**Background**

We sell a 2.4 GHz handset and a charger for single 3.7 V lithium cells, but no beginner's aircraft to go with them. Buyers aged 14 and over want to fly at home or in a calm garden and watch live pictures on their phone. We need a toy quadcopter with a WiFi camera, sold ready to fly. Planned volume is 200,000 a year.

**Goals**

- Hover for 0.13 h (just under 8 minutes) on one charge, with the camera running.
- Still climb with 20 g carried beyond the camera.
- Let the user aim the camera anywhere from level to 20° below the horizon.
- Let the user change the battery without tools.
- Survive drifting gently into a wall without the blades touching it.
- Show the pilot which end is the front, in the air and at dusk.

**Constraints**

- Ready to fly, it fits a box space 360 mm long, 360 mm wide and 90 mm high.
- Flying mass is at most 140 g, without the extra 20 g.
- Supply is 3.7 V, with at most 26 W drawn at steady full throttle.
- A hard landing puts 12 N upward on one landing point. The camera must not touch a flat floor when the craft stands on it.
- A hand may lift or pull the craft by its camera with 15 N.
- Use is dry, from 5 to 35 °C.
- One switch, reachable with the battery fitted, turns everything off.
- If the radio signal is lost or a rotor is blocked, the motors stop.
- Factory cost is at most €13, without handset and charger.

## Design

## What 140 g and eight minutes ask of the rotors

I budget 110 g, but shells with 0.9 mm walls may bring it nearer 126 g, so I size for 126 g. Each rotor then hovers at 0.31 N. Ideal hover power is T^1.5/√(2ρA): 0.93 W for a 135 mm rotor, and twice that at half the diameter. Run time therefore wants the largest rotors the box allows.

With the shafts 115 mm from the centre on the diagonals, neighbours are 163 mm apart. That leaves 28 mm between 135 mm propellers.

| Choice | Taken | Rejected, and why |
|---|---|---|
| Rotor drive | brushed motor, one gear stage | Direct drive needs 6 / 0.736 = 8.2 A for 6 mN m; the motor stalls at 3.7 / 0.72 = 5.1 A |
| Motor type | brushed, one transistor each | Brushless needs four three-phase controllers, too dear at €13 |
| Frame | two cross-shaped shells | Separate tube arms add four joints and still need pods for drives and lamps |
| Camera aim | by hand, held by friction | A servo adds cost, mass and a control channel |
| Battery access | hinged, latched door | A loose lid gets lost; a screwed one needs a tool |

## Getting 6 mN m from a 7 mm motor

The motor is a 7 × 20 mm coreless type, 48,000 rpm free. An 11-tooth pinion drives a 64-tooth gear, module 0.3, a ratio of 5.82 at 11.25 mm centres.

At 5,500 rotor rpm the motor turns 32,000 rpm and its back-voltage is 2.47 V. It can then draw (3.7 − 2.47) / 0.72 = 1.7 A. At 0.736 mN m/A, the rotor gets 1.7 × 0.736 × 5.82 = 7.3 mN m before losses. It needs 6, so about 18 % is left for friction, or 15 % at the 1.65 A that the 26 W limit leaves each motor.

Tooth force is 6 / 9.6 = 0.63 N, which puts roughly 5 MPa on an acetal tooth.

One moulded carrier holds motor and rotor bushes, so a single mould sets the gear centres. The 2 mm steel shaft runs in two bronze bushes, 19.7 mm between their centres. Thrust of 0.44 N pulls the gear hub against the lower bush. The motor stands beside the rotor with its tail under a hood, and the gears run in a skirt that is open below. Dry use allows that.

## Thin shells with the wiring inside

Both shells are ABS with 0.9 mm walls; 1.2 mm would make them a third heavier. The melt runs about 140 mm from the middle of the upper shell to a pod's tip, some 150 times the wall. That is long for ABS and needs a moulding trial.

Each arm hides two motor leads and two lamp leads. Slotted combs keep them below the seam while the upper shell goes on. Green lenses sit under the front arms and orange ones under the rear arms.

## Walls, floors and hands

**Guards.** Each has three spokes and a raised rail, in polypropylene so that it springs back. The blade tip passes the nearest spoke at 4.7 mm. A hard bump can close that gap; if that blocks the rotor, the controller stops all motors.

**Skids.** Two loops of ABS channel carry the craft. Under a leg, the runner meets the floor about 5.2 mm outboard of the channel's centroid at its top. So 12 N gives 62 N mm, about 12 MPa with the direct load. A landing on the runner's outer corner about doubles that. The camera's nose, at its lowest setting, stands about 2 mm off the floor.

**Camera.** Its case slides into a keyhole in the belly, and a sprung barb holds it. A 15 N pull at the case's middle acts just ahead of the clip, so the front of the clip's head takes about 10 N a side. On 1.2 mm of ABS that is roughly 10 MPa. A pull at the nose has nearly four times the lever and comes close to yield, so the head must be made thicker. A forward pull works against the barb instead; whether that holds 15 N has still to be worked out. The nose turns 26° on two trunnions, each with an O-ring squeezed 15 %.

## Cell, current and switch-off

Hover takes about 3.6 A for the motors and 0.37 A for the rest. A 650 mAh cell used to 80 % gives 0.65 × 0.8 / 3.97 = 0.13 h; 500 mAh would give 0.10 h.

Full throttle takes 4 × 1.65 + 0.37 = 7.0 A, or 25.8 W, if the rotors settle near 5,600 rpm. At 5,500 rpm the motors, left to themselves, draw slightly more, and it is 26.7 W, over the 26 W allowed. So the controller needs a second limit, which isn't in the model yet: once full throttle has lasted a second, it must hold each motor to 1.65 A. If friction takes its whole 18 %, that costs about 4 % of the lift: 173 g instead of 180 g. In bursts each motor is limited to 2 A, so the most is 8.4 A. That is below the battery plug's 9 A and the cell's 10 A cut-off.

The slide switch's lever stands out of the rear waist. It works the gates of two transistors, so a small switch can turn off the full current.

## Materials and processes at 200,000 a year

At this volume moulds pay for themselves on every plastic piece.

| Pieces | Material | Process | What it asks of the shape |
|---|---|---|---|
| Shells, door, skids, camera case and nose | ABS | injection moulding | even walls but for the skids' solid feet, draft; slides for the hinge holes |
| Carriers, gears, pinions | acetal | injection moulding | central gate on the gear for roundness |
| Propellers, guards | polypropylene | injection moulding | blade edges 0.75 mm, blunt enough to fill |
| Lenses | polystyrene | injection moulding | flange inside the shell |
| Rotor shafts | 304 stainless wire | cut, pointed, knurled, drilled, ground | 1.96 mm journal |
| Flight and lamp boards | FR4 | etched, placed | sockets for motors, lamps and camera on the flight board |
| Motors, bushes, cell, plugs, camera modules, 42 screws | – | bought | – |

## Closing it up, and opening it again

1. Lay lenses, lamp boards and flight board in the lower shell.
2. Set the four drives on their pins, plug in, and press the leads into the combs.
3. Fit the upper shell. Sixteen shell screws and eight carrier screws come from below.
4. Pass each shaft, already pressed into its gear, up through its bushes.
5. Fit skids, guards, camera, battery and door, then the propellers, each with one cross screw.

A worn gear drops out below once its propeller is off. A motor needs the upper shell off, and before it the propellers and the skids, whose pegs cover four shell screws.

## Against the brief

| Target | Verdict |
|---|---|
| 0.13 h hover | 0.13 h calculated, no margin; a cell gives less at 5 °C, so it takes a larger cell and bay or a lighter craft; to be tested |
| Climb with 20 g | estimated lift of 173 to 180 g against 146 g; to be tested |
| Camera level to 20° down | level to 26° by the nominal sizes, but the upper stop lies right at level, so the lips of the nose's opening must be cut back a little; to be tested on the first mouldings |
| Battery change without tools | met: press the lip, part the plug, slide out the cell |
| Gentle wall contact | guards reach past the blades, 4.7 mm tip gap; to be tested |
| Front visible at dusk | green front, orange rear; to be tested |
| 360 × 360 × 90 mm | met: 319 × 319 × 77 mm |
| 140 g | 110 g budgeted, 126 g estimated; to be weighed |
| 3.7 V, 26 W steady | missed as drawn, 26.7 W at 5,500 rpm; 25.8 W calculated with each motor held to 1.65 A, right at the limit, once the controller has that function; to be tested; bursts at 2 A a motor reach 31 W |
| 12 N landing | about 12 MPa in the leg, twice that at the runner's corner; to be tested |
| Camera clear of floor | met: about 2 mm on a flat floor; grass will touch it |
| 15 N on the camera | about 10 MPa in the clip's head when pulled at the case's middle, close to yield at the nose, so open until the head is thicker; forward pull not yet calculated; to be tested, with the belly floor |
| 5 to 35 °C | to be tested, run time at 5 °C first |
| One switch | met: outside at the rear waist |
| Stop on lost signal or blocked rotor | provided in the controller; to be tested |
| €13 | not costed; brushed motors, hand-set camera and moulded parts serve it, but pieces, moulds and assembly must be priced before release |

One danger and two trade-offs remain. The guards are open toward the body, so they do not keep fingers out: a warning printed on the box and at the front of the manual tells users to keep hands, faces and hair away from the turning blades. The danger stays open: either the guards must close round the blades, or the client must say whether a warning is enough, and that answer isn't in yet. The four motor plugs are alike: a swapped plug keeps its polarity but answers the wrong channel, so every craft gets a trial hover. Lift with the extra load is only 1.2 times the weight, which leaves little for gusts.

design.py (build123d, millimetres) builds the pieces and their assembly, and ends with product, the parts list, where each made piece names the folder of its shop programs. Its other words: bodies: what moves as one, the first standing still; joins: how the copies of a body hold; joints: a tree, each at 0 in the pose drawn; after: joints that move first; holds_by: the pair that keeps a setting, or hand, or load; loose: taken away before the rest moves; stops: copies that meet at the end of a range; couples: gears, screws, belts and cables; cables: drawn only; order: each copy with the way it comes from, and how far; show: about six seconds of the product at work; comes_out: pulls right out; limbs: a latch, tab or flap that bends as part of its piece; yearly: how many are made in a year; spec: the ratings, loads, sizes and flows of such a product; turn: leaves its place by turning; drives: what moves each axis; tools: tool points with their payload; balances: it walks, flies, swims or balances. Part 1 of 2:

FILE: design.py
"""Toy quadcopter with four geared rotors and an underslung WiFi camera.

The camera looks along -y and the arms lie on the diagonals. Heights count from the seam between the shells.
On an arm, u runs outward from the middle of the craft and v across it.
"""

import functools
import math

from build123d import *


# ---------------------------------------------------------------- airframe
SEAM = 41.5  # above the floor
ROTOR_U = 115
POD_U = 116
ARM_ANGLES = {"front left": 225, "front right": 315, "rear right": 45, "rear left": 135}
WALL = 0.9
DRAFT = 0.6
SKIN_DRAFT = 3
# Ribs of half an arm, fanned from the waist to the pod:
# crest u, seam u, seam v, height above, depth below, fullness above, fullness below
RIBS = [
    (0, 26, 26, 17.8, 14.5, 0.69, 0.72),
    (7, 31, 21.8, 17.7, 14.5, 0.66, 0.72),
    (18, 37, 18.7, 17.3, 14.5, 0.62, 0.72),
    (31, 43.5, 16.6, 16.5, 14.4, 0.58, 0.71),
    (43, 50, 15.3, 15.3, 14.1, 0.56, 0.7),
    (53, 56.5, 14.3, 14.1, 13.4, 0.56, 0.68),
    (63, 64.5, 13.2, 12.9, 11, 0.57, 0.66),
    (73, 73, 12, 11.6, 9.6, 0.58, 0.66),
    (83, 83, 10.5, 10.3, 8.7, 0.59, 0.66),
    (91, 91, 9.3, 9.3, 8, 0.6, 0.66),
    (97, 97, 9.5, 8.8, 7.8, 0.6, 0.66),
    (103, 103, 11.6, 8.4, 7.8, 0.63, 0.68),
    (108, 108, 13.7, 8.2, 8, 0.68, 0.72),
    (112, 112, 14.8, 8.1, 8.1, 0.71, 0.74),
    (POD_U, POD_U, 15.2, 8.1, 8.1, 0.72, 0.75),
]
CANOPY_R, CANOPY_FOOT, CANOPY_TOP = 29.5, 9, 21.8
HOOD_U, HOOD_R, HOOD_FOOT, HOOD_TOP, HOOD_MOUTH, HOOD_DRAFT = 104.3, 6.4, 4, 17.5, 106.6, 2
HOOD_SLOT_U, HOOD_SLOT_W, HOOD_SLOT_TOP = 103, 1.3, 12.3
FAIRING = [(88, 3.5, 9.2), (93, 5, 9.4), (97, 6, 10.6), (101, 5.6, 13)]  # the arm's blend up to the hood: u, half width, top
SKIRT_R, SKIRT_TIP_R, SKIRT_TOP, SKIRT_BOTTOM = 12.2, 4.2, -3, -11.4
VENT_W, VENT_PITCH = 1.3, 3.4
TOP_VENTS = dict(u=47.6, v=11.7, drift=-0.45, slant=112, count=4, floor=4.2)
BELLY_VENTS = dict(u=55.5, v=7.6, drift=-0.1, slant=125, count=3, floor=-6.5)

# ---------------------------------------------------------------- screws and bosses
SCREW_D, SHELL_SCREW_L, GUARD_SCREW_L, CARRIER_SCREW_L, SKID_SCREW_L = 1.4, 4.5, 5, 6, 8
PILOT_D, CLEAR_D, HEAD_ROOM_D = 1.1, 1.6, 3
BOSS_D, SCREW_SEAT, PILOT_DEPTH = 3, 1, 4.3
TIP_SCREW_U = 128.5
ARM_SCREWS = [(68, 9.9, 90), (68, -9.9, -90), (TIP_SCREW_U, 0, 0)]  # u, v, way to the wall
CARRIER_SCREWS = [(98.3, 6.7, 110), (98.3, -6.7, -110)]  # shell screws that also clamp the carrier's two tail ears
LEAD_IN = 0.3
GUIDE_RIBS, GUIDE_W, GUIDE_TOP, GUIDE_PLAY = (3, 8), 1.8, 2, 0.2  # tongues at these ribs of the skin lead the upper shell on
COMB_US, COMB_TOP, COMB_FLOOR, LANE_V, ARM_LEAD_D = (57, 97.1), -1.4, -3.6, 2.3, 0.6  # combs keep the leads under the seam, clear of bosses and posts

# ---------------------------------------------------------------- drive
MODULE, GEAR_TEETH, PINION_TEETH, SHIFT, BACKLASH = 0.3, 64, 11, 0.35, 0.05
CENTRES = MODULE * (GEAR_TEETH + PINION_TEETH) / 2
MOTOR_U = ROTOR_U - CENTRES
MOTOR_D, MOTOR_L, MOTOR_SHAFT_D, MOTOR_SHAFT_L, MOTOR_NOSE_D = 7, 20, 1, 5, 2.5  # 720 coreless motor
MOTOR_Z, MOTOR_PRESS, MOTOR_LIFT = -5.5, 0.08, 0.3  # lift: room under the hood's stops
BUSH_BORE, BUSH_D, BUSH_L, BUSH_PROUD = 2, 4, 2, 0.2  # the bushes' faces take the thrust
TOWER_D, TOWER_BORE, TOWER_BOTTOM, TOWER_TOP = 6, 3.4, -5.8, 15.5
SLEEVE_TOP, SLEEVE_WALL, SLEEVE_SLIT, SLEEVE_GRIP, PINION_WAY_D = 12.5, 0.8, 1.8, 3, 4.6
CARRIER_WINDOW = (-9.8, -4.2, 7.3, 10.3)  # x from, x to, z from, z to
EAR_V, EAR_D, EAR_T, EAR_RIB, PIN_D, PIN_TOP, PIN_PLAY = 12.5, 3.6, 1.2, 2.6, 1.4, 2.5, 0.25
TAIL_EAR_D, EAR_NIP, EAR_SPAN = 3.4, 0.04, 28  # nip: how far the shells squeeze the pinned ears; span: over their tips, which stay clear of the pod's wall
END_PLAY, PRESS, FINE_PRESS, GEAR_PRESS = 0.4, 0.04, 0.01, 0.05
GEAR_Z, GEAR_FACE, GEAR_WEB, GEAR_HUB_D, GEAR_RIM_D = -9.6, 1.8, 0.9, 3.8, 16.2
GEAR_HUB_BOTTOM, GEAR_HUB_TOP = -10.6, TOWER_BOTTOM - BUSH_PROUD - END_PLAY
GEAR_HOLES, GEAR_HOLE_D, GEAR_HOLE_R = 6, 3, 5.2
PINION_Z, PINION_FACE = -10.4, 3.5
SHAFT_WIRE_D, SHAFT_D, SHAFT_BOTTOM, SHAFT_TOP = 2, 1.96, GEAR_HUB_BOTTOM + GEAR_WEB, 22
PROP_SCREW_D, PROP_SCREW_L, PROP_SCREW_Z, PROP_SCREW_SEAT, PROP_PILOT_D, PROP_HEAD_ROOM_D, CROSS_HOLE_D = 1.2, 4.5, 19.5, 2, 0.95, 2.5, 1.25

# ---------------------------------------------------------------- propellers
HUB_D, HUB_BOTTOM, HUB_TOP, HUB_WEB, HUB_RECESS_D = 5.6, TOWER_TOP + BUSH_PROUD, 28.8, 1, 3.4
BLADE_EDGE = 0.75  # blunt enough for the melt to fill
# radius, leading edge y and z, trailing edge y and z, thickness, camber
BLADE_ROOT = [
    (0, 4.8, 28.5, -4.8, 28.5, 1.5, 0.3),
    (4.5, 5.3, 29, -5.8, 27, 1.4, 0.5),
    (9, 5.8, 29.2, -8.8, 24.5, 1.2, 0.8),
    (13.5, 6, 29.2, -12.5, 22.2, 1.1, 0.9),
]
BLADE_TIP = [
    (15.5, 6, 29.2, -12.5, 22.2, 1.1, 0.9),
    (64.5, 5, 28.2, -5.3, 25.5, 0.8, 0.4),
    (66.6, 4.4, 28.1, -4.5, 25.8, 0.8, 0.3),
    (67.5, 2.8, 27.8, -2.8, 26.3, 0.8, 0.1),
]
PROP_ANGLES = {"front left": 114, "front right": 92, "rear right": 328, "rear left": 50}
TURNS = {"front left": 1, "front right": -1, "rear right": 1, "rear left": -1}  # 1: anticlockwise from above

# ---------------------------------------------------------------- guards
GUARD_U, GUARD_SEAT, GUARD_Z, GUARD_SPREAD = 112, 8.1, 8.7, 34
GUARD_BAR_W, GUARD_PEG, GUARD_PEG_D, GUARD_PEG_L, GUARD_POST_D, GUARD_POST_TOP = 2.8, (120.5, 7.3), 1.8, 3, 3.2, 11.2
GUARD_BAR_T, GUARD_EYE_D, GUARD_EYE_TOP, GUARD_SCREW_Z = 2.3, 4.8, 10.8, 9.2
SPOKE_ROOT_D, SPOKE_D, SPOKE_STRAIGHT, SPOKE_BEND_R, SPOKE_BEND = 3, 2.1, 53.3, 24.5, 85.8
LOW_RAIL_R, LOW_RAIL_D = 52, 1.8
RAIL_R, RAIL_Z = 79.3, 31.4
# angle from the middle, diameter, lift, climb
RAIL = [(0, 3.5, 0, 0), (8, 3.4, 0, 0), (16, 3.2, 0, 0), (24, 2.9, 0, 0), (31, 2.6, 0, 0), (36, 2.4, 0, 0), (40, 2.3, 0.1, 4), (43.5, 2.2, 1, 20), (46.5, 2.1, 3.2, 36)]

# ---------------------------------------------------------------- skids
SKID_HEEL, SKID_HEADING, SKID_LEAN = (35, 35.4), 32, 10
SKID_W, SKID_DEPTH, SKID_TOP, SKID_BEND = 6.2, 4.2, SEAM - 14.7, 4.5
SKID_BOWS = [(4.2, -87), (22, -57)]  # radius and turn of the runner's arcs in plan
SKID_PEG_AT, SKID_SCREW_AT, SKID_TOE = -1, 4, 9.5  # in from the top of the leg
SKID_FOOT_T, SKID_FOOT_W, SKID_TOE_T, SKID_PEG_L, SKID_WALL, SKID_SOLID_FROM = 4, 5.6, 1.8, 3, WALL, 21.5

# ---------------------------------------------------------------- lamps
LENS_U, LENS_L, LENS_W, LENS_SEAT, LENS_PLAY = 78.7, 31.5, 9.4, -5.5, 0.1
LENS_DOME, LENS_DOME_Z, LENS_TILT = (20, 6.2), -5.6, 4
LENS_PIN_SPAN, LENS_PIN_D, LENS_PIN_L, LAMP_POST_SPAN, LAMP_POST_D = 31, 1.2, 1.2, 27, 1.9
LAMP_L, LAMP_W, BOARD_T = 35, 5, 0.8
LAMP_Z = LENS_SEAT + WALL
LAMP_LED_X, LAMP_PAD, LAMP_LEAD_HOLE_D, LAMP_HOLE_D = 5, (-11.3, 1.2), 0.6, 1.5

# ---------------------------------------------------------------- battery bay and door
CELL_T, CELL_W, CELL_L, CELL_TAPE = 8.5, 25, 43, 4  # 852540 pouch cell
BAY_W, BAY_FRONT, BAY_REAR, BAY_BOTTOM, BAY_ROOF, BAY_CORNER = 26, -21.7, 33, -15.5, -1.5, 4
FLOOR_FRONT, FLOOR_REAR, SHUT_OFF, BAY_SIDE_TOP = -15, 15.2, 0.7, -9.5
CELL_Z, CELL_SWELL, CELL_ROOM, CELL_RIB_X, CELL_RAMP = -12.9, 1.1, 1.3, 6, 25  # room for a swollen and for a long cell; the ribs' lead-in angle
HINGE_Y, HINGE_Z, HINGE_PIN_D, HINGE_PIN_L, KNUCKLE_D, KNUCKLE_L = 17.2, -15.1, 1, 30, 3, 5.5
# The door's back leans forward, so that its latch lies along the way it swings. The door's and latch's y and z count from the hinge, square to that back.
DOOR_LEAN, DOOR_BACK, DOOR_WALL, DOOR_CORNER, DOOR_PLAY, DOOR_SWING = 30, 20.7, 1.1, 2.5, 0.2, 90
LATCH_W, LATCH_SLIT, LATCH_ROOT, LATCH_FLEX = 16.2, 1, -8.3, 5.5
LIP_W, LIP_TOP, LIP_T, LIP_OUT = 10, -1.2, 1.2, 1.8
HOOK_W, HOOK_BITE, HOOK_LAND, HOOK_LEAD, HOOK_PLAY = 2.2, 0.7, 0.3, 35, 0.1  # lead: the ramp's angle to the latch
LEDGE_Y, LEDGE_SLOT, LEDGE_LEAD = 32.9, 3.4, 55  # the edge in the roof over which the hooks lie
PAIR_Y, BATTERY_LEAD_D = 31.5, 1.2  # the mated battery plug and socket lie across the door's floor, on their leads
BELLY_SOCKET, BELLY_SOCKET_L, WELL_TOP = (-23, 0, -12.8), 9.5, -5  # middle of its mouth; Molex PicoBlade 51047

# ---------------------------------------------------------------- flight board
BOARD_Z, BOARD_W, BOARD_FRONT, BOARD_SHOULDER, BOARD_TAIL_W, BOARD_REAR, BOARD_CORNER = 3.3, 41, -20.5, 20.5, 27, 34.5, 1.5
BOARD_SCREW, BATTERY_PADS, BATTERY_PAD_HOLE_D = (15.3, 8.5), [(10.3, 25.4), (10.3, 28)], 1.1
SWITCH_AT, SWITCH_BODY, SWITCH_LEVER = (0, 33.1), (8.5, 3.5, 3.7), (2, 4, 1.5)  # right-angle slide switch; its lever stands out of the rear waist
SWITCH_TRAVEL, SWITCH_PITCH, SWITCH_HOLE_D = 2, 2.5, 0.9
# pitch, length beyond the outer pins, width, height, body's offset from the pins, pin, its length, hole, plug's head
BATTERY_PLUG = dict(pitch=2, end=1.95, wide=3.8, high=6, offset=0, pin=0.9, tail=2.5, head=4)  # BT2.0
MOTOR_PLUG = dict(pitch=2, end=1.95, wide=4.5, high=6, offset=0.55, pin=0.5, tail=3.4, hole=0.75, head=2)  # JST PH
SIGNAL_PLUG = dict(pitch=1.25, end=1.5, wide=3.2, high=4.2, offset=-0.45, pin=0.32, tail=2.3, hole=0.5, head=1.5)  # Molex PicoBlade
MOTOR_SOCKET, LAMP_SOCKET = (14.5, 16), (7.5, 17)
CAMERA_SOCKET = (-17.9, 0)

# ---------------------------------------------------------------- camera
CAMERA_AT, CAMERA_TILT = (0, -19.3, -31.4), 14  # middle of the case's front
CAMERA_W, CAMERA_L, CAMERA_FRONT_H, CAMERA_REAR_H, CAMERA_CORNER, CAMERA_EDGE = 24.5, 33, 17.5, 14, 5.5, 4.8
CASE_WALL, SEAT_PLAY = 1.1, 0.12
NOSE_D, NOSE_L, NOSE_TAIL, NOSE_PIVOT, NOSE_TILT, NOSE_HOLE_D = 13.2, 8.3, 1.2, 4.2, 12, 4.5  # length and tail from the pivot, which lies so far inside the case
NOSE_SWING, NOSE_LIP, NOSE_FLARE = CAMERA_TILT + NOSE_TILT, 1.55, 55  # it swings up to level, and stops on the lips of the opening
TRUNNION_D, TRUNNION_SPAN, CHEEK_D, CHEEK_SPAN, RING_CORD, RING_GAP = 3, 20, 5, 14, 1, 0.85  # ring 3 x 1, squeezed 15 %
CASE_VENT_L, CASE_VENT_PITCH, CASE_VENTS_UNDER, CASE_VENTS_OVER, CASE_VENTS_BEHIND = 13, 2.9, (11.5, 6), (14.6, 2), (-1.45, 2)  # first slot, count
OPTIC_D, OPTIC_L, SENSOR = 6.5, 4, (8, 8, 2.6)
WIFI_BOARD, WIFI_AT, AERIAL_SOCKET = (20, 18, 1), (18.5, -2.4), (-5.5, -5)
CAMERA_SCREWS, CAMERA_LEAD_HOLE = [(10.5, 3.9), (26.5, 2.8)], (19, 2.3, 2.8)  # y, z (and diameter)
GROMMET_BORE, GROMMET_D, GROMMET_LIP = 1.5, 4, 0.6
CLIP_FRONT, CLIP_L, CLIP_W, CLIP_T, CLIP_PLINTH_W, CLIP_PLAY, CLIP_CRUSH = -1, 8.5, 10, 1.2, 12.4, 0.15, 0.03  # crush: how far its pads bite into the floor
CLIP_NECK, CLIP_WEDGE = 6, 0.5  # the neck narrows to the rear, by so much a side, and wedges in its slot
TONGUE_L, TONGUE_T, TONGUE_PRELOAD, BARB_H, BARB_HOLD, BARB_LEAD = 12.2, 1.1, 0.2, 0.8, 50, 20  # hold, lead: angles of the barb's two ramps
CLIP_STOP = (0, CLIP_FRONT + CLIP_L + 2, HINGE_Z - KNUCKLE_D / 2)

ARMS = [Rot(0, 0, angle) for angle in ARM_ANGLES.values()]
CORNERS = [(-1, -1), (1, -1), (1, 1), (-1, 1)]  # in the order of the arms
UP = (Align.CENTER, Align.CENTER, Align.MIN)
DOWN = (Align.CENTER, Align.CENTER, Align.MAX)
CUT = Mode.SUBTRACT


# ================================================================ shapes that recur
def tan(degrees):
    return math.tan(math.radians(degrees))


def polar(radius, degrees, z=0):
    return Vector(radius * math.cos(math.radians(degrees)), radius * math.sin(math.radians(degrees)), z)


def pin(x, y, d, tip, root, draft=DRAFT):
    """A round pin or hole along z, d across at its tip and wider toward its root."""
    plane = Plane((x, y, tip), x_dir=(0.6, 0.8, 0), z_dir=(0, 0, root - tip))
    length = abs(root - tip)
    return Solid.make_cone(d / 2, d / 2 + length * tan(draft), length, plane) if draft else Solid.make_cylinder(d / 2, length, plane)


def peg(x, y, d, tip, root):
    """A straight pin with a lead-in at its tip."""
    shoulder = tip + math.copysign(LEAD_IN, root - tip)
    return pin(x, y, d, shoulder, root, 0) + pin(x, y, d - 2 * LEAD_IN * tan(40), tip, shoulder, 40)


def funnel(x, y, d, mouth, way):
    """The lead-in of a hole that runs from its mouth up (1) or down (-1)."""
    return pin(x, y, d - 0.1, mouth + way * (LEAD_IN + 0.07), mouth - way * 0.1, 35)


def rib(x0, x1, *corners):
    """A plate between two values of x, with these corners in y and z."""
    return Solid.extrude(Face(Wire.make_polygon([(x0, y, z) for y, z in corners])), (x1 - x0, 0, 0))


def block(x0, x1, y0, y1, tip, root, draft=DRAFT):
    """A rib or pocket along z, of these sizes at its tip and wider toward its root."""
    grow = abs(root - tip) * tan(draft)
    rims = [Wire.make_polygon([(x0 - g, y0 - g, z), (x1 + g, y0 - g, z), (x1 + g, y1 + g, z), (x0 - g, y1 + g, z)]) for z, g in ((tip, 0), (root, grow))]
    return Solid.make_loft(rims, ruled=True)


def pear(r0, r1, span, tip, root, draft=DRAFT):
    """A drafted prism along z over two circles, r0 at the origin and r1 at x = span, and their tangents."""
    grow, lean = abs(root - tip) * tan(draft), math.degrees(math.acos((r0 - r1) / span))
    a, b = polar(r0 + grow, lean), Vector(span, 0) + polar(r1 + grow, lean)
    with BuildPart() as prism:
        with BuildSketch():
            with BuildLine():
                Line((a.X, -a.Y), (b.X, -b.Y))
                ThreePointArc((b.X, -b.Y), (span + r1 + grow, 0), b)
                Line(b, a)
                ThreePointArc(a, (-r0 - grow, 0), (a.X, -a.Y))
            make_face()
        extrude(amount=abs(root - tip), taper=draft)
    return Location((0, 0, root), (0 if tip > root else 180, 0, 0)) * prism.part.solid()


def tied_boss(x, y, way, d, tip, root):
    """A boss that is drawn out into the wall beside it."""
    return Location((x, y, 0), way) * pear(d / 2, d / 2, d / 2 + 1, tip, root)


def on_arms(*shapes):
    return [arm * shape for arm in ARMS for shape in shapes]


def at_corners(point):
    return [(sx * point[0], sy * point[1]) for sx, sy in CORNERS]


def inside(side, shapes):
    """Bosses and ribs, trimmed to end within the wall of that shell."""
    with BuildPart() as trimmed:
        add(shapes)
        add(hull(side, WALL / 2), mode=Mode.INTERSECT)
    return trimmed.part


# ================================================================ shells
def rib_curve(k, side, inset):
    """One rib of the skin, from the crest to the seam."""
    crest, u, v, *_ = row = RIBS[k]
    column = 3 if side > 0 else 4
    before, after = RIBS[max(k - 1, 0)], RIBS[min(k + 1, len(RIBS) - 1)]
    between = 0 < k < len(RIBS) - 1
    slope = (after[column] - before[column]) / (after[0] - before[0]) if between else 0
    along = (Vector(after[1] - before[1], after[2] - before[2]) if between else Vector(v, crest - u)).normalized()
    outward, up = Vector(-along.Y, along.X), Vector(0, 0, side)
    high, full = row[column] - inset * math.hypot(1, slope), row[column + 2]
    top, rim = Vector(crest, 0), Vector(u, v) - outward * inset
    reach = (rim - top) * full
    return Edge.make_bezier(top + up * high, top + reach + up * (high + slope * reach.X), rim + (up - outward * tan(SKIN_DRAFT)) * high * full, rim)


@functools.cache
def hull(side, inset=0):
    """The cross above (1) or below (-1) the seam as one solid, inset from the skin."""
    ribs = [rib_curve(k, side, inset) for k in range(len(RIBS))]
    flank = Shell.make_loft([Wire([curve]) for curve in ribs]).face()
    pod = Face.revolve(ribs[-1], 90, Axis((POD_U, 0, 0), (0, 0, -1)))
    faces = on_arms(flank, pod, flank.mirror(Plane.XZ), pod.mirror(Plane.XZ))
    seam = [edge for face in faces for edge in face.edges() if edge.length > 1 and abs((edge @ 0.5).Z) < 1e-4]
    return Solid(Shell([*faces, Face(Wire(seam))]))


def canopy(inset):
    """The low dome in the middle of the upper shell."""
    with BuildPart() as dome:
        Sphere(CANOPY_R - inset, rotation=(0, 90, 0))
        split(bisect_by=Plane.XY)
        scale(by=(1, 1, (CANOPY_TOP - CANOPY_FOOT - inset) / (CANOPY_R - inset)))
    return Pos(0, 0, CANOPY_FOOT) * dome.part


def fairing(inset):
    """The blend from an arm's crest up to the hood."""
    planes = [Plane((u, 0, HOOD_FOOT), x_dir=(0, 1, 0), z_dir=(1, 0, 0)) for u, _, _ in FAIRING]
    arches = [Edge.make_ellipse(half - inset, top - HOOD_FOOT - inset, plane, 0, 180) for (_, half, top), plane in zip(FAIRING, planes)]
    return Solid.make_loft([Wire([arch, Edge.make_line(arch @ 1, arch @ 0)]) for arch in arches])


@functools.cache
def hood(inset, mouth=HOOD_MOUTH):
    """The cover over a motor's tail, open toward the rotor."""
    radius = HOOD_R - inset - (HOOD_TOP - inset - HOOD_FOOT) * tan(HOOD_DRAFT)
    with BuildPart() as cover:
        add(Pos(HOOD_U, 0) * pear(radius, radius, HOOD_R, HOOD_TOP - inset, HOOD_FOOT, HOOD_DRAFT))
        fillet(cover.faces().sort_by(Axis.Z)[-1].edges(), 1.1 - inset)
        split(bisect_by=Plane((mouth, 0, HOOD_TOP), z_dir=(-1, 0, -tan(SKIN_DRAFT))))
    return cover.part


def hood_slots():
    return block(HOOD_SLOT_U - HOOD_SLOT_W / 2, HOOD_SLOT_U + HOOD_SLOT_W / 2, -HOOD_R, HOOD_R, HOOD_SLOT_TOP, HOOD_FOOT)


def vents(u, v, drift, slant, count, floor):
    """A row of slanted slots in each flank of an arm."""
    slot = pear(VENT_W / 2, VENT_W / 2, 5, floor, floor + math.copysign(10, floor), 1)
    return [Location((u + k * VENT_PITCH, s * (v + k * drift), 0), s * slant) * slot for k in range(count) for s in (1, -1)]


def skid_plane():
    """The upright plane of the skid's leg at +x, +y; its x runs outward from the heel."""
    return Plane((*SKID_HEEL, 0), x_dir=polar(1, SKID_HEADING), z_dir=polar(1, SKID_HEADING - 90))


def skid_fixing(back):
    """A point on the foot, so far in from the top of the leg."""
    spot = skid_plane().from_local_coords((-SKID_TOP * tan(SKID_LEAN) - back, 0, 0))
    return spot.X, spot.Y


def skid_places(back):
    """That point on all four feet, with x running on inward."""
    x, y = skid_fixing(back)
    return [Location((sx * x, sy * y, 0), 90 + 90 * sx + sx * sy * SKID_HEADING) for sx, sy in CORNERS]


def guard_pegs():
    return [(GUARD_PEG[0], s * GUARD_PEG[1]) for s in (1, -1)]


def middle_screws():
    """Shell screws above the skids' pegs."""
    return at_corners(skid_fixing(SKID_PEG_AT))


def on_each_arm(screws):
    return [tuple((arm * Pos(u, v)).position)[:2] for arm in ARMS for u, v, _ in screws]


def shell_screws():
    return on_each_arm(ARM_SCREWS) + middle_screws()


def switch_notch():
    """The lever's way through the upper shell's rim, 0.5 clear all round and open to the seam."""
    half = (SWITCH_LEVER[0] + SWITCH_TRAVEL + 1) / 2
    return block(-half, half, SWITCH_AT[1], SWITCH_AT[1] + 6, BOARD_Z - (SWITCH_BODY[2] - SWITCH_LEVER[2] - 1) / 2, -1, 3)


def guard_holes():
    pegs = [pin(u, v, GUARD_PEG_D + 0.2, GUARD_SEAT - GUARD_PEG_L - 0.3, GUARD_SEAT + 1, 0) for u, v in guard_pegs()]
    return [*pegs, pin(TIP_SCREW_U, 0, PILOT_D, 0, GUARD_SEAT + 1, 0)]


@functools.cache
def make_upper_shell():
    crown, lamp_top, posts = CANOPY_TOP, LAMP_Z + BOARD_T, [LENS_U + s * LAMP_POST_SPAN / 2 for s in (1, -1)]
    with BuildPart() as shell:
        add(hull(1))
        add([canopy(0), *on_arms(fairing(0))])
        add(on_arms(hood(0), pin(TIP_SCREW_U, 0, BOSS_D + 0.4, GUARD_SEAT, 2, 1)))
        add(on_arms(*[pin(u, v, GUARD_PEG_D + 2.2 * WALL, GUARD_SEAT, 5, 1) for u, v in guard_pegs()]))
        add(hull(1, WALL), mode=CUT)
        add([canopy(WALL), switch_notch(), *on_arms(fairing(WALL))], mode=CUT)
        add(on_arms(hood(WALL, HOOD_MOUTH + 0.5), hood_slots()), mode=CUT)
        # opening for the carrier's sleeve and tower
        add(on_arms(Pos(MOTOR_U + 1, 0) * pear(MOTOR_D / 2 + 1.3, TOWER_D / 2 + 0.1, CENTRES - 1, GUARD_SEAT + 1, HOOD_FOOT + 1)), mode=CUT)
        # screw bosses, sockets for the guards' pegs, and the tubes that hold the carriers down
        bosses = [tied_boss(u, v, way, BOSS_D, 0, crown) for u, v, way in ARM_SCREWS + CARRIER_SCREWS]
        bosses += [tied_boss(ROTOR_U, s * EAR_V, s * 90, PIN_D + PIN_PLAY + 2 * WALL, 0, crown) for s in (1, -1)]
        bosses += [pin(u, v, GUARD_PEG_D + 2.2 * WALL, GUARD_SEAT - GUARD_PEG_L - 1.2, GUARD_SEAT + 1) for u, v in guard_pegs()]
        bosses += [pin(u, 0, LAMP_POST_D - 2 * lamp_top * tan(DRAFT), 0, crown) for u in posts]
        middle = [pin(x, y, BOSS_D, 0, crown) for x, y in middle_screws()]
        add(inside(1, on_arms(*bosses) + middle))
        add(on_arms(*[pin(u, 0, LAMP_POST_D, lamp_top, 0) for u in posts]))  # posts on the lamp boards
        stop = block(MOTOR_U - 0.6, MOTOR_U + 0.6, MOTOR_D / 2 - 0.8, HOOD_R - WALL, MOTOR_Z + MOTOR_L + MOTOR_LIFT, HOOD_TOP - WALL + 0.1)
        add(on_arms(stop, stop.mirror(Plane.XZ)))  # stops over the motors' rims
        add(on_arms(*[pin(u, v, PILOT_D, PILOT_DEPTH, -1, 0) for u, v, _ in ARM_SCREWS[:-1] + CARRIER_SCREWS]), mode=CUT)
        add([pin(x, y, PILOT_D, PILOT_DEPTH, -1, 0) for x, y in middle_screws()], mode=CUT)
        add(on_arms(*[pin(ROTOR_U, s * EAR_V, PIN_D + PIN_PLAY, PIN_TOP + 0.4, -1, 0) for s in (1, -1)]), mode=CUT)
        add(on_arms(*[funnel(ROTOR_U, s * EAR_V, PIN_D + PIN_PLAY, 0, 1) for s in (1, -1)]), mode=CUT)
        add(on_arms(*guard_holes(), *vents(**TOP_VENTS)), mode=CUT)
    return shell.part


def skirt(inset, top):
    """The pear-shaped wall round gear and pinion."""
    return Location((ROTOR_U, 0, 0), 180) * pear(SKIRT_R - inset, SKIRT_TIP_R - inset, CENTRES, SKIRT_BOTTOM, top, 1)


def lens_outline(grow, tip, root):
    return Pos(-(LENS_L - LENS_W) / 2, 0) * pear(LENS_W / 2 + grow, LENS_W / 2 + grow, LENS_L - LENS_W, tip, root)


def lens_window():
    return Pos(LENS_U, 0) * lens_outline(LENS_PLAY, LENS_SEAT + 0.5, BAY_BOTTOM)


def bay_middle():
    """The bay's room over its floor, open upward."""
    with BuildPart() as room:
        add(block(-BAY_W / 2, BAY_W / 2, FLOOR_FRONT - 2, FLOOR_REAR + 2, BAY_BOTTOM + WALL, 0))
        for y, way in ((FLOOR_FRONT, 1), (FLOOR_REAR, -1)):
            split(bisect_by=Plane((0, y, BAY_BOTTOM + WALL), z_dir=(0, way, SHUT_OFF / (BAY_ROOF - BAY_BOTTOM))))
    return room.part


def bay_ends():
    """The bay's rooms under its two roofs, open downward; the rear one runs out through the waist."""
    with BuildPart() as rooms:
        add(block(-BAY_W / 2, BAY_W / 2, BAY_FRONT, BAY_REAR + 10, BAY_ROOF, BAY_BOTTOM - 3))
        with BuildSketch(Plane.YZ):
            slope = SHUT_OFF / (BAY_ROOF - BAY_BOTTOM)
            ends = [(z, (z - BAY_BOTTOM - WALL) * slope) for z in (BAY_BOTTOM - 4, 0)]
            Polygon(*[(FLOOR_REAR + g, z) for z, g in ends], *[(FLOOR_FRONT - g, z) for z, g in ends[::-1]], align=None)
        extrude(amount=BAY_W, both=True, mode=CUT)
    return rooms.part


def plug_well(grow, top):
    (x, y, _), wide, long = BELLY_SOCKET, SIGNAL_PLUG["wide"] + 0.1, 2 * (SIGNAL_PLUG["pitch"] + SIGNAL_PLUG["end"]) + 0.1
    return block(x - wide / 2 - grow, x + wide / 2 + grow, y - long / 2 - grow, y + long / 2 + grow, top, BAY_BOTTOM)


def screw_seats():
    """Each screw from below, with the height at which its head bears."""
    return [(x, y, -SCREW_SEAT) for x, y in shell_screws()] + [(x, y, -EAR_T - SCREW_SEAT) for x, y in on_each_arm(CARRIER_SCREWS)]


def counterbores():
    return [pin(x, y, HEAD_ROOM_D, z, BAY_BOTTOM - 1) for x, y, z in screw_seats()]


def seam_guides():
    """Ribs on an arm's walls, and the tapered tongues that rise from them inside the upper shell's rim."""
    feet, tongues = [], []
    for _, u, v, *_ in (RIBS[k] for k in GUIDE_RIBS):
        outer = v - WALL - GUIDE_PLAY
        inner, lean = outer - GUIDE_W, GUIDE_TOP * tan(DRAFT)
        feet.append(block(u - WALL / 2, u + WALL / 2, inner, v, 0, BAY_BOTTOM))
        tongues.append(rib(u - WALL / 2, u + WALL / 2, (inner, 0), (outer, 0), (inner + WALL, GUIDE_TOP), (inner + lean, GUIDE_TOP)))
    return [shapes + [shape.mirror(Plane.XZ) for shape in shapes] for shapes in (feet, tongues)]


def comb(u, half):
    """A rib across an arm, with two flared slots that each grip a pair of leads."""
    with BuildPart() as cross:
        add(block(u - WALL / 2, u + WALL / 2, -half, half, COMB_TOP, BAY_BOTTOM))
        for v in (-LANE_V, LANE_V):
            flare = [(ARM_LEAD_D, COMB_FLOOR), (ARM_LEAD_D, COMB_TOP - 2 * LEAD_IN), (ARM_LEAD_D + LEAD_IN, COMB_TOP)]
            add(rib(u - WALL, u + WALL, *[(v + w, z) for w, z in flare], *[(v - w, z) for w, z in flare[::-1]]), mode=CUT)
    return cross.part


def hook_spans():
    """From and to in x of the two hooks, at the latch's edges."""
    return [(-LATCH_W / 2, HOOK_W - LATCH_W / 2), (LATCH_W / 2 - HOOK_W, LATCH_W / 2)]


def ledge_slots():
    """Slots in the bay's roof for the door's hooks; each rear edge is a ledge with a lead-in under it."""
    top, low, land = BAY_ROOF + WALL, BAY_ROOF - 0.1, LEDGE_Y + HOOK_LAND * tan(DOOR_LEAN)
    corners = [(LEDGE_Y - LEDGE_SLOT, low), (land + (top - HOOK_LAND - low) * tan(LEDGE_LEAD), low), (land, top - HOOK_LAND), (LEDGE_Y, top), (LEDGE_Y - LEDGE_SLOT, top)]
    return [rib(x0 - DOOR_PLAY - 0.1, x1 + DOOR_PLAY + 0.1, *corners) for x0, x1 in hook_spans()]


def clip_neck(rear):
    """The wedge of the camera clip's neck and of its slot, in plan."""
    half = CLIP_NECK / 2 - CLIP_WEDGE * (rear - CLIP_FRONT) / CLIP_L
    return [(-CLIP_NECK / 2, CLIP_FRONT), (CLIP_NECK / 2, CLIP_FRONT), (half, rear), (-half, rear)]


def skid_pilots():
    return [pin(x, y, PILOT_D, SKID_TOP - SEAM + PILOT_DEPTH + 0.3, SKID_TOP - SEAM - 1, 0) for x, y in at_corners(skid_fixing(SKID_SCREW_AT))]


@functools.cache
def make_lower_shell():
    keel, half, roof_top, pad = BAY_BOTTOM, BAY_W / 2 + WALL + 0.15, BAY_ROOF + WALL, SKID_TOP - SEAM
    floor_top, cell_top = BAY_BOTTOM + WALL, CELL_Z + CELL_T + CELL_SWELL
    guide_feet, guide_tongues = seam_guides()
    with BuildPart() as belly:  # the bay's outside
        add(block(-half, half, BAY_FRONT - WALL - 0.15, BAY_REAR, BAY_BOTTOM, BAY_ROOF))
        fillet(belly.edges().filter_by(Axis.X).group_by(Axis.Z)[0].sort_by(Axis.Y)[-1], BAY_CORNER)
    with BuildPart() as shell:
        add(hull(-1))
        add(on_arms(skirt(0, SKIRT_TOP)) + [belly.part])
        add([place * pear(SKID_FOOT_W / 2, SKID_FOOT_W / 2, SKID_TOE - SKID_PEG_AT - SKID_FOOT_W / 2, pad, pad + 2, 2) for place in skid_places(SKID_PEG_AT)])
        add(hull(-1, WALL), mode=CUT)
        # screw wells, carrier seats, lens collars, seam guides, combs, bay walls and board posts
        bosses = [tied_boss(u, v, way, HEAD_ROOM_D + 2 * WALL, 0, keel) for u, v, way in ARM_SCREWS]
        bosses += [tied_boss(u, v, way, HEAD_ROOM_D + 2 * WALL, -EAR_T, keel) for u, v, way in CARRIER_SCREWS]
        bosses += [tied_boss(ROTOR_U, s * EAR_V, s * 90, BOSS_D, EAR_NIP - EAR_T, keel) for s in (1, -1)]
        bosses += [*guide_feet, comb(COMB_US[0], LANE_V + ARM_LEAD_D + LEAD_IN + 0.7), comb(COMB_US[1], CARRIER_SCREWS[0][1])]
        bosses += [Pos(LENS_U, 0) * lens_outline(LENS_PLAY + WALL, LENS_SEAT, keel)]
        middle = [pin(x, y, HEAD_ROOM_D + 2 * WALL, 0, keel) for x, y in middle_screws()]
        middle += [place * pear(BOSS_D / 2, BOSS_D / 2, SKID_SCREW_AT - SKID_PEG_AT, pad + PILOT_DEPTH + 0.3 + WALL, keel) for place in skid_places(SKID_PEG_AT)]
        middle += [place * block(0, SKID_TOE - SKID_SCREW_AT, -WALL / 2, WALL / 2, pad + PILOT_DEPTH, keel) for place in skid_places(SKID_SCREW_AT)]
        dip = rib(-BAY_W, BAY_W, (FLOOR_FRONT, 0), (FLOOR_FRONT + 2, BAY_SIDE_TOP), (FLOOR_REAR - 2, BAY_SIDE_TOP), (FLOOR_REAR, 0))  # the sides are low between the roofs
        middle += [block(-half, half, BAY_FRONT - WALL, BAY_REAR + 10, roof_top, keel) - dip, plug_well(WALL, WELL_TOP)]
        middle += [pin(x, y, BOSS_D, 0, keel) for x, y in at_corners(BOARD_SCREW)]
        add(inside(-1, on_arms(*bosses) + middle))
        add([pin(x, y, BOSS_D - 2 * BOARD_Z * tan(DRAFT), BOARD_Z, 0) for x, y in at_corners(BOARD_SCREW)])
        add(on_arms(skirt(WALL, 1), lens_window()), mode=CUT)
        add(on_arms(*guide_tongues, *[peg(ROTOR_U, s * EAR_V, PIN_D, PIN_TOP, -EAR_T) for s in (1, -1)]))
        # battery bay
        add(block(-half + 0.1, half - 0.1, FLOOR_FRONT - 1, FLOOR_REAR + 1, BAY_BOTTOM, floor_top + 0.5, 0))
        add([bay_middle(), bay_ends(), plug_well(0, WELL_TOP + 0.5)], mode=CUT)
        for x in (-CELL_RIB_X, CELL_RIB_X):  # ribs under and over the cell, each with a ramp toward the door
            for front, rear, root, tip in ((FLOOR_FRONT + 1, FLOOR_REAR - 0.3, floor_top, CELL_Z), (BAY_FRONT - 0.5, FLOOR_FRONT - 1, BAY_ROOF, cell_top),
                                           (FLOOR_REAR + 1.5, BAY_FRONT + CELL_L + 3, BAY_ROOF, cell_top)):
                add(rib(x - WALL / 2, x + WALL / 2, (front, root), (front, tip), (rear - abs(tip - root) / tan(CELL_RAMP), tip), (rear, root)))
            for y in (CLIP_FRONT + 1, CLIP_FRONT + CLIP_L - 1):  # cross ribs that carry the camera
                add(block(*sorted((x, math.copysign(BAY_W / 2 + 0.3, x))), y - WALL / 2, y + WALL / 2, CELL_Z, floor_top, 0))
        add(ledge_slots(), mode=CUT)
        x, y = BATTERY_PADS[-1]  # a slit in the roof grips the battery socket's leads
        add(block(x - BATTERY_LEAD_D / 2, x + BATTERY_LEAD_D / 2, FLOOR_REAR, y + BATTERY_LEAD_D / 2, BAY_ROOF, roof_top, 0), mode=CUT)
        for s in (1, -1):  # cheeks that take the push on the switch and carry the board's tail
            x = s * (SWITCH_BODY[0] + WALL + 0.3) / 2
            add(block(x - WALL / 2, x + WALL / 2, SWITCH_AT[1] - SWITCH_BODY[1] / 2, BOARD_REAR, BOARD_Z, roof_top))
        with BuildSketch(Plane.YZ.offset(BAY_W / 2 + 0.15), Plane.YZ.offset(-HINGE_PIN_L / 2)):  # hinge ears
            with Locations((HINGE_Y, HINGE_Z)):
                Circle(KNUCKLE_D / 2)
                Rectangle(KNUCKLE_D, 2.4, align=(Align.CENTER, Align.MIN))
        extrude(amount=(HINGE_PIN_L - BAY_W) / 2 - 0.15)
        with Locations(Location((0, HINGE_Y, HINGE_Z), (0, 90, 0))):
            Cylinder((HINGE_PIN_D - FINE_PRESS) / 2, HINGE_PIN_L + 1, mode=CUT)
        # keyhole for the camera's clip and the stop behind it
        with BuildSketch(Plane.XY.offset(BAY_BOTTOM)):
            Polygon(*clip_neck(CLIP_FRONT + CLIP_L + 2 * CLIP_PLAY), align=None)
            with Locations((0, CLIP_FRONT)):
                Rectangle(CLIP_W + 4 * CLIP_PLAY, TONGUE_L, align=(Align.CENTER, Align.MAX))
        extrude(amount=WALL, mode=CUT)
        add(pin(*CLIP_STOP[:2], BOSS_D, CLIP_STOP[2], BAY_BOTTOM, 2))
        add(counterbores() + skid_pilots() + on_arms(*vents(**BELLY_VENTS)), mode=CUT)
        add([pin(x, y, CLEAR_D, z + SCREW_SEAT, z - SCREW_SEAT, 0) for x, y, z in screw_seats()], mode=CUT)
        add([pin(x, y, PILOT_D, BOARD_Z - PILOT_DEPTH, BOARD_Z, 0) for x, y in at_corners(BOARD_SCREW)], mode=CUT)
    return shell.part


DOOR = Location((0, HINGE_Y, HINGE_Z), (DOOR_LEAN, 0, 0))


def on_door(y, z):
    """A point of the craft in the shut door's y and z."""
    return tuple((DOOR.inverse() * Pos(0, y, z)).position)[1:]


DOOR_TOP = (BAY_ROOF - HINGE_Z - DOOR_BACK * polar(1, DOOR_LEAN).Y) / polar(1, DOOR_LEAN).X  # its back's outer edge stops on the roof
DOOR_BOTTOM = on_door(BAY_REAR + 10, BAY_BOTTOM)[1]
HOOK_Z = on_door(LEDGE_Y, BAY_ROOF + WALL)[1] + HOOK_PLAY


def door_width(y0, y1):
    """The room between the door's two drafted side faces."""
    half = BAY_W / 2 - DOOR_PLAY - (DOOR_TOP - DOOR_BOTTOM) * tan(DRAFT)
    return block(-half, half, y0, y1, DOOR_BOTTOM, DOOR_TOP)


def door_body(inset, front=0):
    """The door's floor and back as a filled wedge, inset from their outsides."""
    back, (y, z) = DOOR_BACK - inset, on_door(HINGE_Y, BAY_BOTTOM + inset)
    floor = lambda at: z - (at - y) * tan(DOOR_LEAN)
    heel = back - (DOOR_TOP - floor(back)) * tan(DRAFT)
    with BuildPart() as wedge:
        with BuildSketch(Plane.YZ) as side:
            Polygon((front, floor(front)), (heel, floor(heel)), (back, DOOR_TOP), (front, DOOR_TOP), align=None)
            fillet(side.vertices().sort_by(Axis.Y)[0], DOOR_CORNER - inset)
        extrude(amount=BAY_W / 2, both=True)
    return wedge.part


def latch_slits():
    return [block(x - LATCH_SLIT / 2, x + LATCH_SLIT / 2, DOOR_BACK - 2.5, DOOR_BACK + 3, LATCH_ROOT, HOOK_Z + 4) for x in (-(LATCH_W + LATCH_SLIT) / 2, (LATCH_W + LATCH_SLIT) / 2)]


def over_lip(reach):
    return block(-LIP_W / 2, LIP_W / 2, DOOR_BACK - WALL / 2, DOOR_BACK + reach, LIP_TOP, DOOR_TOP + 1, 1)


def door_cheeks():
    """A gusset along each side edge of the door."""
    inner, (y, z) = BAY_W / 2 - DOOR_PLAY - DOOR_WALL, on_door(BAY_FRONT + CELL_L, BAY_BOTTOM + WALL / 2)
    with BuildPart() as cheeks:
        add(rib(-BAY_W, BAY_W, (y, DOOR_BOTTOM), (DOOR_BACK, DOOR_BOTTOM), (DOOR_BACK, DOOR_TOP - 4), (y, z)))
        add(door_body(WALL / 2), mode=Mode.INTERSECT)
        add(Compound([block(*sorted((s * inner, s * BAY_W)), 0, BAY_W, DOOR_TOP, DOOR_BOTTOM) for s in (1, -1)]), mode=Mode.INTERSECT)
    return cheeks.part


def make_battery_door():
    half, stem, point = BAY_W / 2 - DOOR_PLAY, DOOR_BACK - DOOR_WALL, on_door(LEDGE_Y, BAY_ROOF + WALL)[0] + HOOK_BITE
    stop, floor_top = BAY_FRONT + CELL_L + CELL_ROOM, BAY_BOTTOM + WALL
    with BuildPart() as door:
        add(door_body(0))
        add(door_body(DOOR_WALL, -1), mode=CUT)
        add(door_cheeks())
        add(door_width(-2, DOOR_BACK + 2), mode=Mode.INTERSECT)
        with BuildSketch(Plane.YZ.offset(half - KNUCKLE_L), Plane.YZ.offset(-half)):
            Circle(KNUCKLE_D / 2)
        extrude(amount=KNUCKLE_L)
        add(block(-half + KNUCKLE_L, half - KNUCKLE_L, -1, 1, -2, 2, 0), mode=CUT)  # room for the pin
        face, reach = on_door(HINGE_Y + HINGE_Z - BAY_BOTTOM, HINGE_Z + FLOOR_REAR - HINGE_Y)
        for x in (half - KNUCKLE_L + 0.5, 1 - half):  # heels that stop the open door on the edge of the bay's floor
            add(block(x, x + KNUCKLE_L - 1.5, face, face + 1.4, reach - 0.9, -0.2, 0))
        with Locations(Rot(0, 90, 0)):
            Cylinder(HINGE_PIN_D / 2 + 0.1, BAY_W, mode=CUT)
        (y0, z0), (y1, z1), (y2, z2) = on_door(stop, CELL_Z + 1), on_door(stop, CELL_Z + 3), on_door(stop + 5, floor_top - 0.3)
        for x in (-CELL_RIB_X, CELL_RIB_X):  # stops for the cell, each with a blunt upright face
            add(rib(x - DOOR_WALL / 2, x + DOOR_WALL / 2, (y0, z2 + (y2 - y0) * tan(DOOR_LEAN)), (y0, z0), (y1, z1), (y1 + 0.8, z1 - 0.5), (y2, z2)))
        add(block(-LIP_W / 2, LIP_W / 2, DOOR_BACK - 0.5, DOOR_BACK + LIP_OUT, LIP_TOP - LIP_T, LIP_TOP, 0))  # a push on this lip frees the hooks and swings the door open
        add(block(0.1 - LIP_W / 2, LIP_W / 2 - 0.1, DOOR_BACK - WALL / 2, DOOR_BACK, DOOR_TOP, LIP_TOP))  # above the lip the draft runs the other way
        add(block(-LATCH_W / 2 - 0.5, LATCH_W / 2 + 0.5, stem - 1, DOOR_BACK + 1, DOOR_TOP - 0.2, DOOR_TOP + 1, 0), mode=CUT)  # the latch stays clear of the roof
        crest = HOOK_Z + HOOK_LAND + (point - stem - HOOK_LAND) / tan(HOOK_LEAD)
        for x0, x1 in hook_spans():
            add(rib(x0, x1, (stem, DOOR_TOP - 0.3), (DOOR_BACK, DOOR_TOP - 0.3), (DOOR_BACK, HOOK_Z), (point, HOOK_Z), (point, HOOK_Z + HOOK_LAND), (stem + HOOK_LAND, crest), (stem, crest)))
        add(latch_slits(), mode=CUT)
    return door.part


def make_hinge_pin():
    with BuildPart() as dowel:
        Cylinder(HINGE_PIN_D / 2, HINGE_PIN_L, align=UP)
        chamfer(dowel.edges().filter_by(GeomType.CIRCLE), 0.15)
    return dowel.part


# ================================================================ lamps
def lens_body(inset, top):
    """The lens as a filled tub, inset from its outside."""
    with BuildPart() as dome:
        with BuildSketch():
            Ellipse(LENS_DOME[0] - inset, LENS_DOME[1] - inset)
            split(bisect_by=Plane.XZ)
        revolve(axis=Axis.X)
    with BuildPart() as tub:
        add(Location((0, 0, LENS_DOME_Z), (0, -LENS_TILT, 0)) * dome.part)
        add(block(-LENS_L, LENS_L, -LENS_W, LENS_W, LENS_DOME_Z, top, 0))
        add(lens_outline(-inset - 0.1, LENS_DOME_Z - LENS_DOME[1] - 2, top), mode=Mode.INTERSECT)
    return tub.part


@functools.cache
def make_lens():
    with BuildPart() as lens:
        add(lens_body(0, LENS_SEAT))
        with BuildSketch(Plane.XY.offset(LENS_SEAT)):  # flange and pins
            SlotOverall(LAMP_L, LENS_W + 2 * WALL)
        extrude(amount=WALL)
        add(lens_body(WALL, LAMP_Z), mode=CUT)
        add([peg(s * LENS_PIN_SPAN / 2, 0, LENS_PIN_D, LAMP_Z + LENS_PIN_L, LAMP_Z) for s in (1, -1)])
    return lens.part


def make_lamp_board():
    with BuildPart() as board:
        with BuildSketch():
            RectangleRounded(LAMP_L, LAMP_W, 1)
            with GridLocations(LENS_PIN_SPAN, 0, 2, 1):
                Circle(LAMP_HOLE_D / 2, mode=CUT)
            with Locations(LAMP_PAD, (LAMP_PAD[0], -LAMP_PAD[1])):
                Circle(LAMP_LEAD_HOLE_D / 2, mode=CUT)
        extrude(amount=BOARD_T)
    return board.part


# ================================================================ drives
CROSS_SCREW = Location((0, 0, PROP_SCREW_Z), (-90, 0, 0))  # z looks out of the propeller screw's head


def carrier_window():
    """Room for one of the two side cores that open the sleeve beside the tower."""
    x0, x1, z0, z1 = CARRIER_WINDOW
    return Rot(-90, 0, 0) * block(x0, x1, -z1, -z0, 0, MOTOR_D, 1)


def motor_seat():
    """A plain land that grips the can, and above it a drafted bore with three tapered ribs."""
    land, grip = MOTOR_Z + SLEEVE_GRIP, MOTOR_D - MOTOR_PRESS
    with BuildPart() as seat:
        add([pin(-CENTRES, 0, grip, MOTOR_Z, land, 0), pin(-CENTRES, 0, grip, land, SLEEVE_TOP)])
        add([Location((-CENTRES, 0, 0), angle) * block(grip / 2, grip, -0.3, 0.3, SLEEVE_TOP, land + 3) for angle in (0, 120, 240)], mode=CUT)
    return seat.part

@functools.cache
def make_carrier():
    sleeve_d, floor = MOTOR_D + 2 * SLEEVE_WALL, MOTOR_Z - WALL
    with BuildPart() as carrier:
        with BuildSketch(Plane.XY.offset(-EAR_T)):  # plate with two pinned ears beside the rotor and two screwed ones behind the motor
            SlotOverall(EAR_SPAN, EAR_D, rotation=90)
            Polygon((0, EAR_V - 7), (-CENTRES, sleeve_d / 2 - 2), (-CENTRES, 2 - sleeve_d / 2), (0, 7 - EAR_V), align=None)
            with GridLocations(0, 2 * EAR_V, 1, 2):
                Circle((PIN_D + PIN_PLAY) / 2, mode=CUT)
            for u, v, _ in CARRIER_SCREWS:
                SlotCenterPoint(((u - ROTOR_U - CENTRES) / 2, v / 2), (u - ROTOR_U, v), TAIL_EAR_D)
                with Locations((u - ROTOR_U, v)):
                    Circle(CLEAR_D / 2, mode=CUT)
        extrude(amount=EAR_T)
        for end in (TOWER_TOP, TOWER_BOTTOM):
            add(pin(0, 0, TOWER_D - 2 * abs(end) * tan(0.9), end, 0, 0.9))
        for end in (SLEEVE_TOP, floor):
            add(pin(-CENTRES, 0, sleeve_d + 2 * (SLEEVE_TOP - abs(end)) * tan(DRAFT), end, 0))
        add(block(-0.55, 0.55, 2.2 - EAR_V, EAR_V - 2.2, EAR_RIB, 0))  # rib along the ears
        add(block(-CENTRES, 0, -0.45, 0.45, SLEEVE_TOP, 0))  # web between sleeve and tower
        add([motor_seat(), pin(-CENTRES, 0, PINION_WAY_D, floor, MOTOR_Z, 0)], mode=CUT)
        add(pin(-CENTRES, 0, MOTOR_D, SLEEVE_TOP - 0.7, SLEEVE_TOP, 25), mode=CUT)  # lead-in
        add(block(-CENTRES - MOTOR_D, -CENTRES, -SLEEVE_SLIT / 2, SLEEVE_SLIT / 2, 0, SLEEVE_TOP), mode=CUT)  # slit for spring and leads
        for end in (TOWER_TOP, TOWER_BOTTOM):
            way = math.copysign(1, end)
            add(pin(0, 0, TOWER_BORE, 0, end), mode=CUT)
            add(pin(0, 0, BUSH_D - PRESS, end - way * (BUSH_L - BUSH_PROUD), end, 0), mode=CUT)
            add(pin(0, 0, BUSH_D - PRESS, end - way * 0.3, end, 20), mode=CUT)
        add([carrier_window(), carrier_window().mirror(Plane.XZ)], mode=CUT)
    return carrier.part


def teeth(count, shift):
    """An involute spur outline of 20 degrees, with a tooth on +x."""
    pitch = MODULE * count / 2
    base, tip, root = pitch * math.cos(math.radians(20)), pitch + MODULE * (1 + shift), pitch - MODULE * (1.25 - shift)

    def half_angle(radius):
        involute = lambda a: math.tan(a) - a
        thick = MODULE * (math.pi / 2 + 2 * shift * tan(20)) - BACKLASH
        return math.degrees(thick / (2 * pitch) + involute(math.radians(20)) - involute(math.acos(min(base / radius, 1))))

    start = max(base, root)
    radii = [start + (tip - start) * share for share in (0, 0.2, 0.55, 1)]
    with BuildSketch() as outline:
        with BuildLine():
            for k in range(count):
                middle, step = 360 * k / count, 360 / count
                for s in (1, -1):
                    Spline(*[polar(r, middle + s * half_angle(r)) for r in radii])
                ThreePointArc(*[polar(tip, middle + s * half_angle(tip)) for s in (-1, 0, 1)])
                ThreePointArc(polar(start, middle + half_angle(start)), polar(root - 0.02, middle + step / 2), polar(start, middle + step - half_angle(start)))
        make_face()
    return outline.sketch


def tooth_chamfer(count, shift, end, root):
    """The blank of a gear, chamfered at the end whose teeth slide into mesh."""
    tip = MODULE * (count / 2 + 1 + shift)
    return pin(0, 0, 2 * (tip - LEAD_IN), end, root, 45)


@functools.cache
def make_main_gear():
    with BuildPart() as gear:
        with BuildSketch(Plane.XY.offset(GEAR_Z)):
            add(teeth(GEAR_TEETH, -SHIFT))
            with PolarLocations(GEAR_HOLE_R, GEAR_HOLES):
                Circle(GEAR_HOLE_D / 2, mode=CUT)
        extrude(amount=GEAR_FACE)
        add(tooth_chamfer(GEAR_TEETH, -SHIFT, GEAR_Z + GEAR_FACE, GEAR_Z - 1), mode=Mode.INTERSECT)
        add(pin(0, 0, GEAR_RIM_D, GEAR_Z + GEAR_WEB, GEAR_Z + GEAR_FACE, 5), mode=CUT)
        add([pin(0, 0, GEAR_HUB_D, GEAR_HUB_TOP, GEAR_Z + 0.5, 1), pin(0, 0, GEAR_HUB_D, GEAR_HUB_BOTTOM, GEAR_Z, 1)])
        add(pin(0, 0, SHAFT_WIRE_D - GEAR_PRESS, SHAFT_BOTTOM, GEAR_HUB_TOP, 0), mode=CUT)  # blind: the shaft is pressed home on its floor
        add(funnel(0, 0, SHAFT_WIRE_D - GEAR_PRESS, GEAR_HUB_TOP, -1), mode=CUT)
    return gear.part


@functools.cache
def make_pinion():
    with BuildPart() as pinion:
        with BuildSketch(Plane.XY.offset(PINION_Z)):
            add(teeth(PINION_TEETH, SHIFT))
            Circle((MOTOR_SHAFT_D - PRESS) / 2, mode=CUT)
        extrude(amount=PINION_FACE)
        add(tooth_chamfer(PINION_TEETH, SHIFT, PINION_Z, PINION_Z + PINION_FACE + 1), mode=Mode.INTERSECT)
        add(pin(0, 0, MOTOR_SHAFT_D - PRESS, PINION_Z + PINION_FACE - 0.3, PINION_Z + PINION_FACE, 20), mode=CUT)  # lead-in
    return pinion.part


def shaft_profile(journal=SHAFT_D):
    """Radius and height along the rotor shaft: a length of wire, knurled in the gear and ground above it."""
    wire, point = SHAFT_WIRE_D / 2, SHAFT_WIRE_D / 2 - 0.2
    step = [(wire, GEAR_HUB_TOP), (journal / 2, GEAR_HUB_TOP)] if journal < SHAFT_WIRE_D else []
    return [(0, SHAFT_BOTTOM), (point, SHAFT_BOTTOM), (wire, SHAFT_BOTTOM + LEAD_IN), *step, (journal / 2, SHAFT_TOP - LEAD_IN), (point, SHAFT_TOP), (0, SHAFT_TOP)]


def make_rotor_shaft():
    with BuildPart() as shaft:
        with BuildSketch(Plane.XZ):
            Polygon(*shaft_profile(), align=None)
        revolve(axis=Axis.Z)
        with Locations(CROSS_SCREW):
            Cylinder(CROSS_HOLE_D / 2, 2 * SHAFT_WIRE_D, mode=CUT)
    return shaft.part


def make_bush():
    with BuildPart() as bush:
        Cylinder(BUSH_D / 2, BUSH_L, align=UP)
        chamfer(bush.edges().filter_by(GeomType.CIRCLE), 0.2)
        Hole(BUSH_BORE / 2)
    return bush.part


def make_motor_can():
    with BuildPart() as can:
        Cylinder(MOTOR_D / 2, MOTOR_L, align=DOWN)
        fillet(can.edges().group_by(Axis.Z)[-1], 0.4)
        Cylinder(MOTOR_NOSE_D / 2, 0.5, align=UP)
        with Locations((0, 0, -MOTOR_L)):
            Cylinder(MOTOR_D / 2 - 0.5, 0.8, mode=CUT)  # the brush cap lies inside the rim
        with Locations((0, 0, 0.5)):
            Hole(MOTOR_SHAFT_D / 2 + 0.03, MOTOR_L - 1.5)
    return can.part


def make_motor_shaft():
    with BuildPart() as shaft:
        with Locations((0, 0, MOTOR_SHAFT_L)):
            Cylinder(MOTOR_SHAFT_D / 2, MOTOR_SHAFT_L + MOTOR_L - 3, align=DOWN)
        chamfer(shaft.edges().group_by(Axis.Z)[-1], 0.1)
    return shaft.part


# ================================================================ propellers
def blade_stations(turn):
    """The three runs of sections from tip to tip: x, the edge at +y, the edge at -y, thickness, camber."""

    def station(row, way):
        r, lead_y, lead_z, trail_y, trail_z, thick, camber = row
        edges = sorted([(way * turn * lead_y, lead_z), (way * turn * trail_y, trail_z)], reverse=True)
        return way * r, *edges, thick, camber

    blade = BLADE_ROOT[-1:] + BLADE_TIP
    root = [station(row, -1) for row in BLADE_ROOT[:0:-1]] + [station(row, 1) for row in BLADE_ROOT]
    return [station(row, -1) for row in blade[::-1]], root, [station(row, 1) for row in blade]


def blade_section(x, a, b, thick, camber):
    """A cambered plate with blunt edges."""
    land, y, z = BLADE_EDGE / 2, (a[0] + b[0]) / 2, (a[1] + b[1]) / 2 + camber
    back, face = [Edge.make_bezier((x, a[0], a[1] + s * land), (x, y, z + camber + s * (thick - land)), (x, b[0], b[1] + s * land)) for s in (1, -1)]
    return Wire([back, Edge.make_line(back @ 1, face @ 1), face, Edge.make_line(face @ 0, back @ 0)])


def cross_screw_hole(reach=HUB_D):
    """The pilot through both walls of a hub, and the well for the screw's head."""
    return CROSS_SCREW * (pin(0, 0, PROP_PILOT_D, -HUB_D / 2, PROP_SCREW_SEAT, 0) + pin(0, 0, PROP_HEAD_ROOM_D, PROP_SCREW_SEAT, reach, 1))


@functools.cache
def propeller(turn):
    with BuildPart() as prop:
        for run, ruled in zip(blade_stations(turn), (True, False, True)):
            add(Solid.make_loft([blade_section(*station) for station in run], ruled))
        add(pin(0, 0, HUB_D - 2 * (HUB_TOP - HUB_BOTTOM) * tan(1), HUB_BOTTOM, HUB_TOP, 1))
        add([pin(0, 0, SHAFT_WIRE_D, SHAFT_TOP, HUB_BOTTOM, 0), funnel(0, 0, SHAFT_WIRE_D, HUB_BOTTOM, 1)], mode=CUT)  # blind: on its floor the cross holes are in line
        add(cross_screw_hole(), mode=CUT)
        add(pin(0, 0, HUB_RECESS_D, SHAFT_TOP + HUB_WEB, HUB_TOP + 2), mode=CUT)
    return prop.part


def make_anticlockwise_propeller():
    return propeller(1)


def make_clockwise_propeller():
    return propeller(-1)


# ================================================================ guards and skids
def rail_points():
    """Centre, heading and diameter of the top rail, from tip to tip."""
    rows = [(-angle, d, lift, -climb) for angle, d, lift, climb in RAIL[:0:-1]] + RAIL
    return [(polar(RAIL_R, angle, RAIL_Z + lift), polar(1, angle + 90, tan(climb)), d) for angle, d, lift, climb in rows]
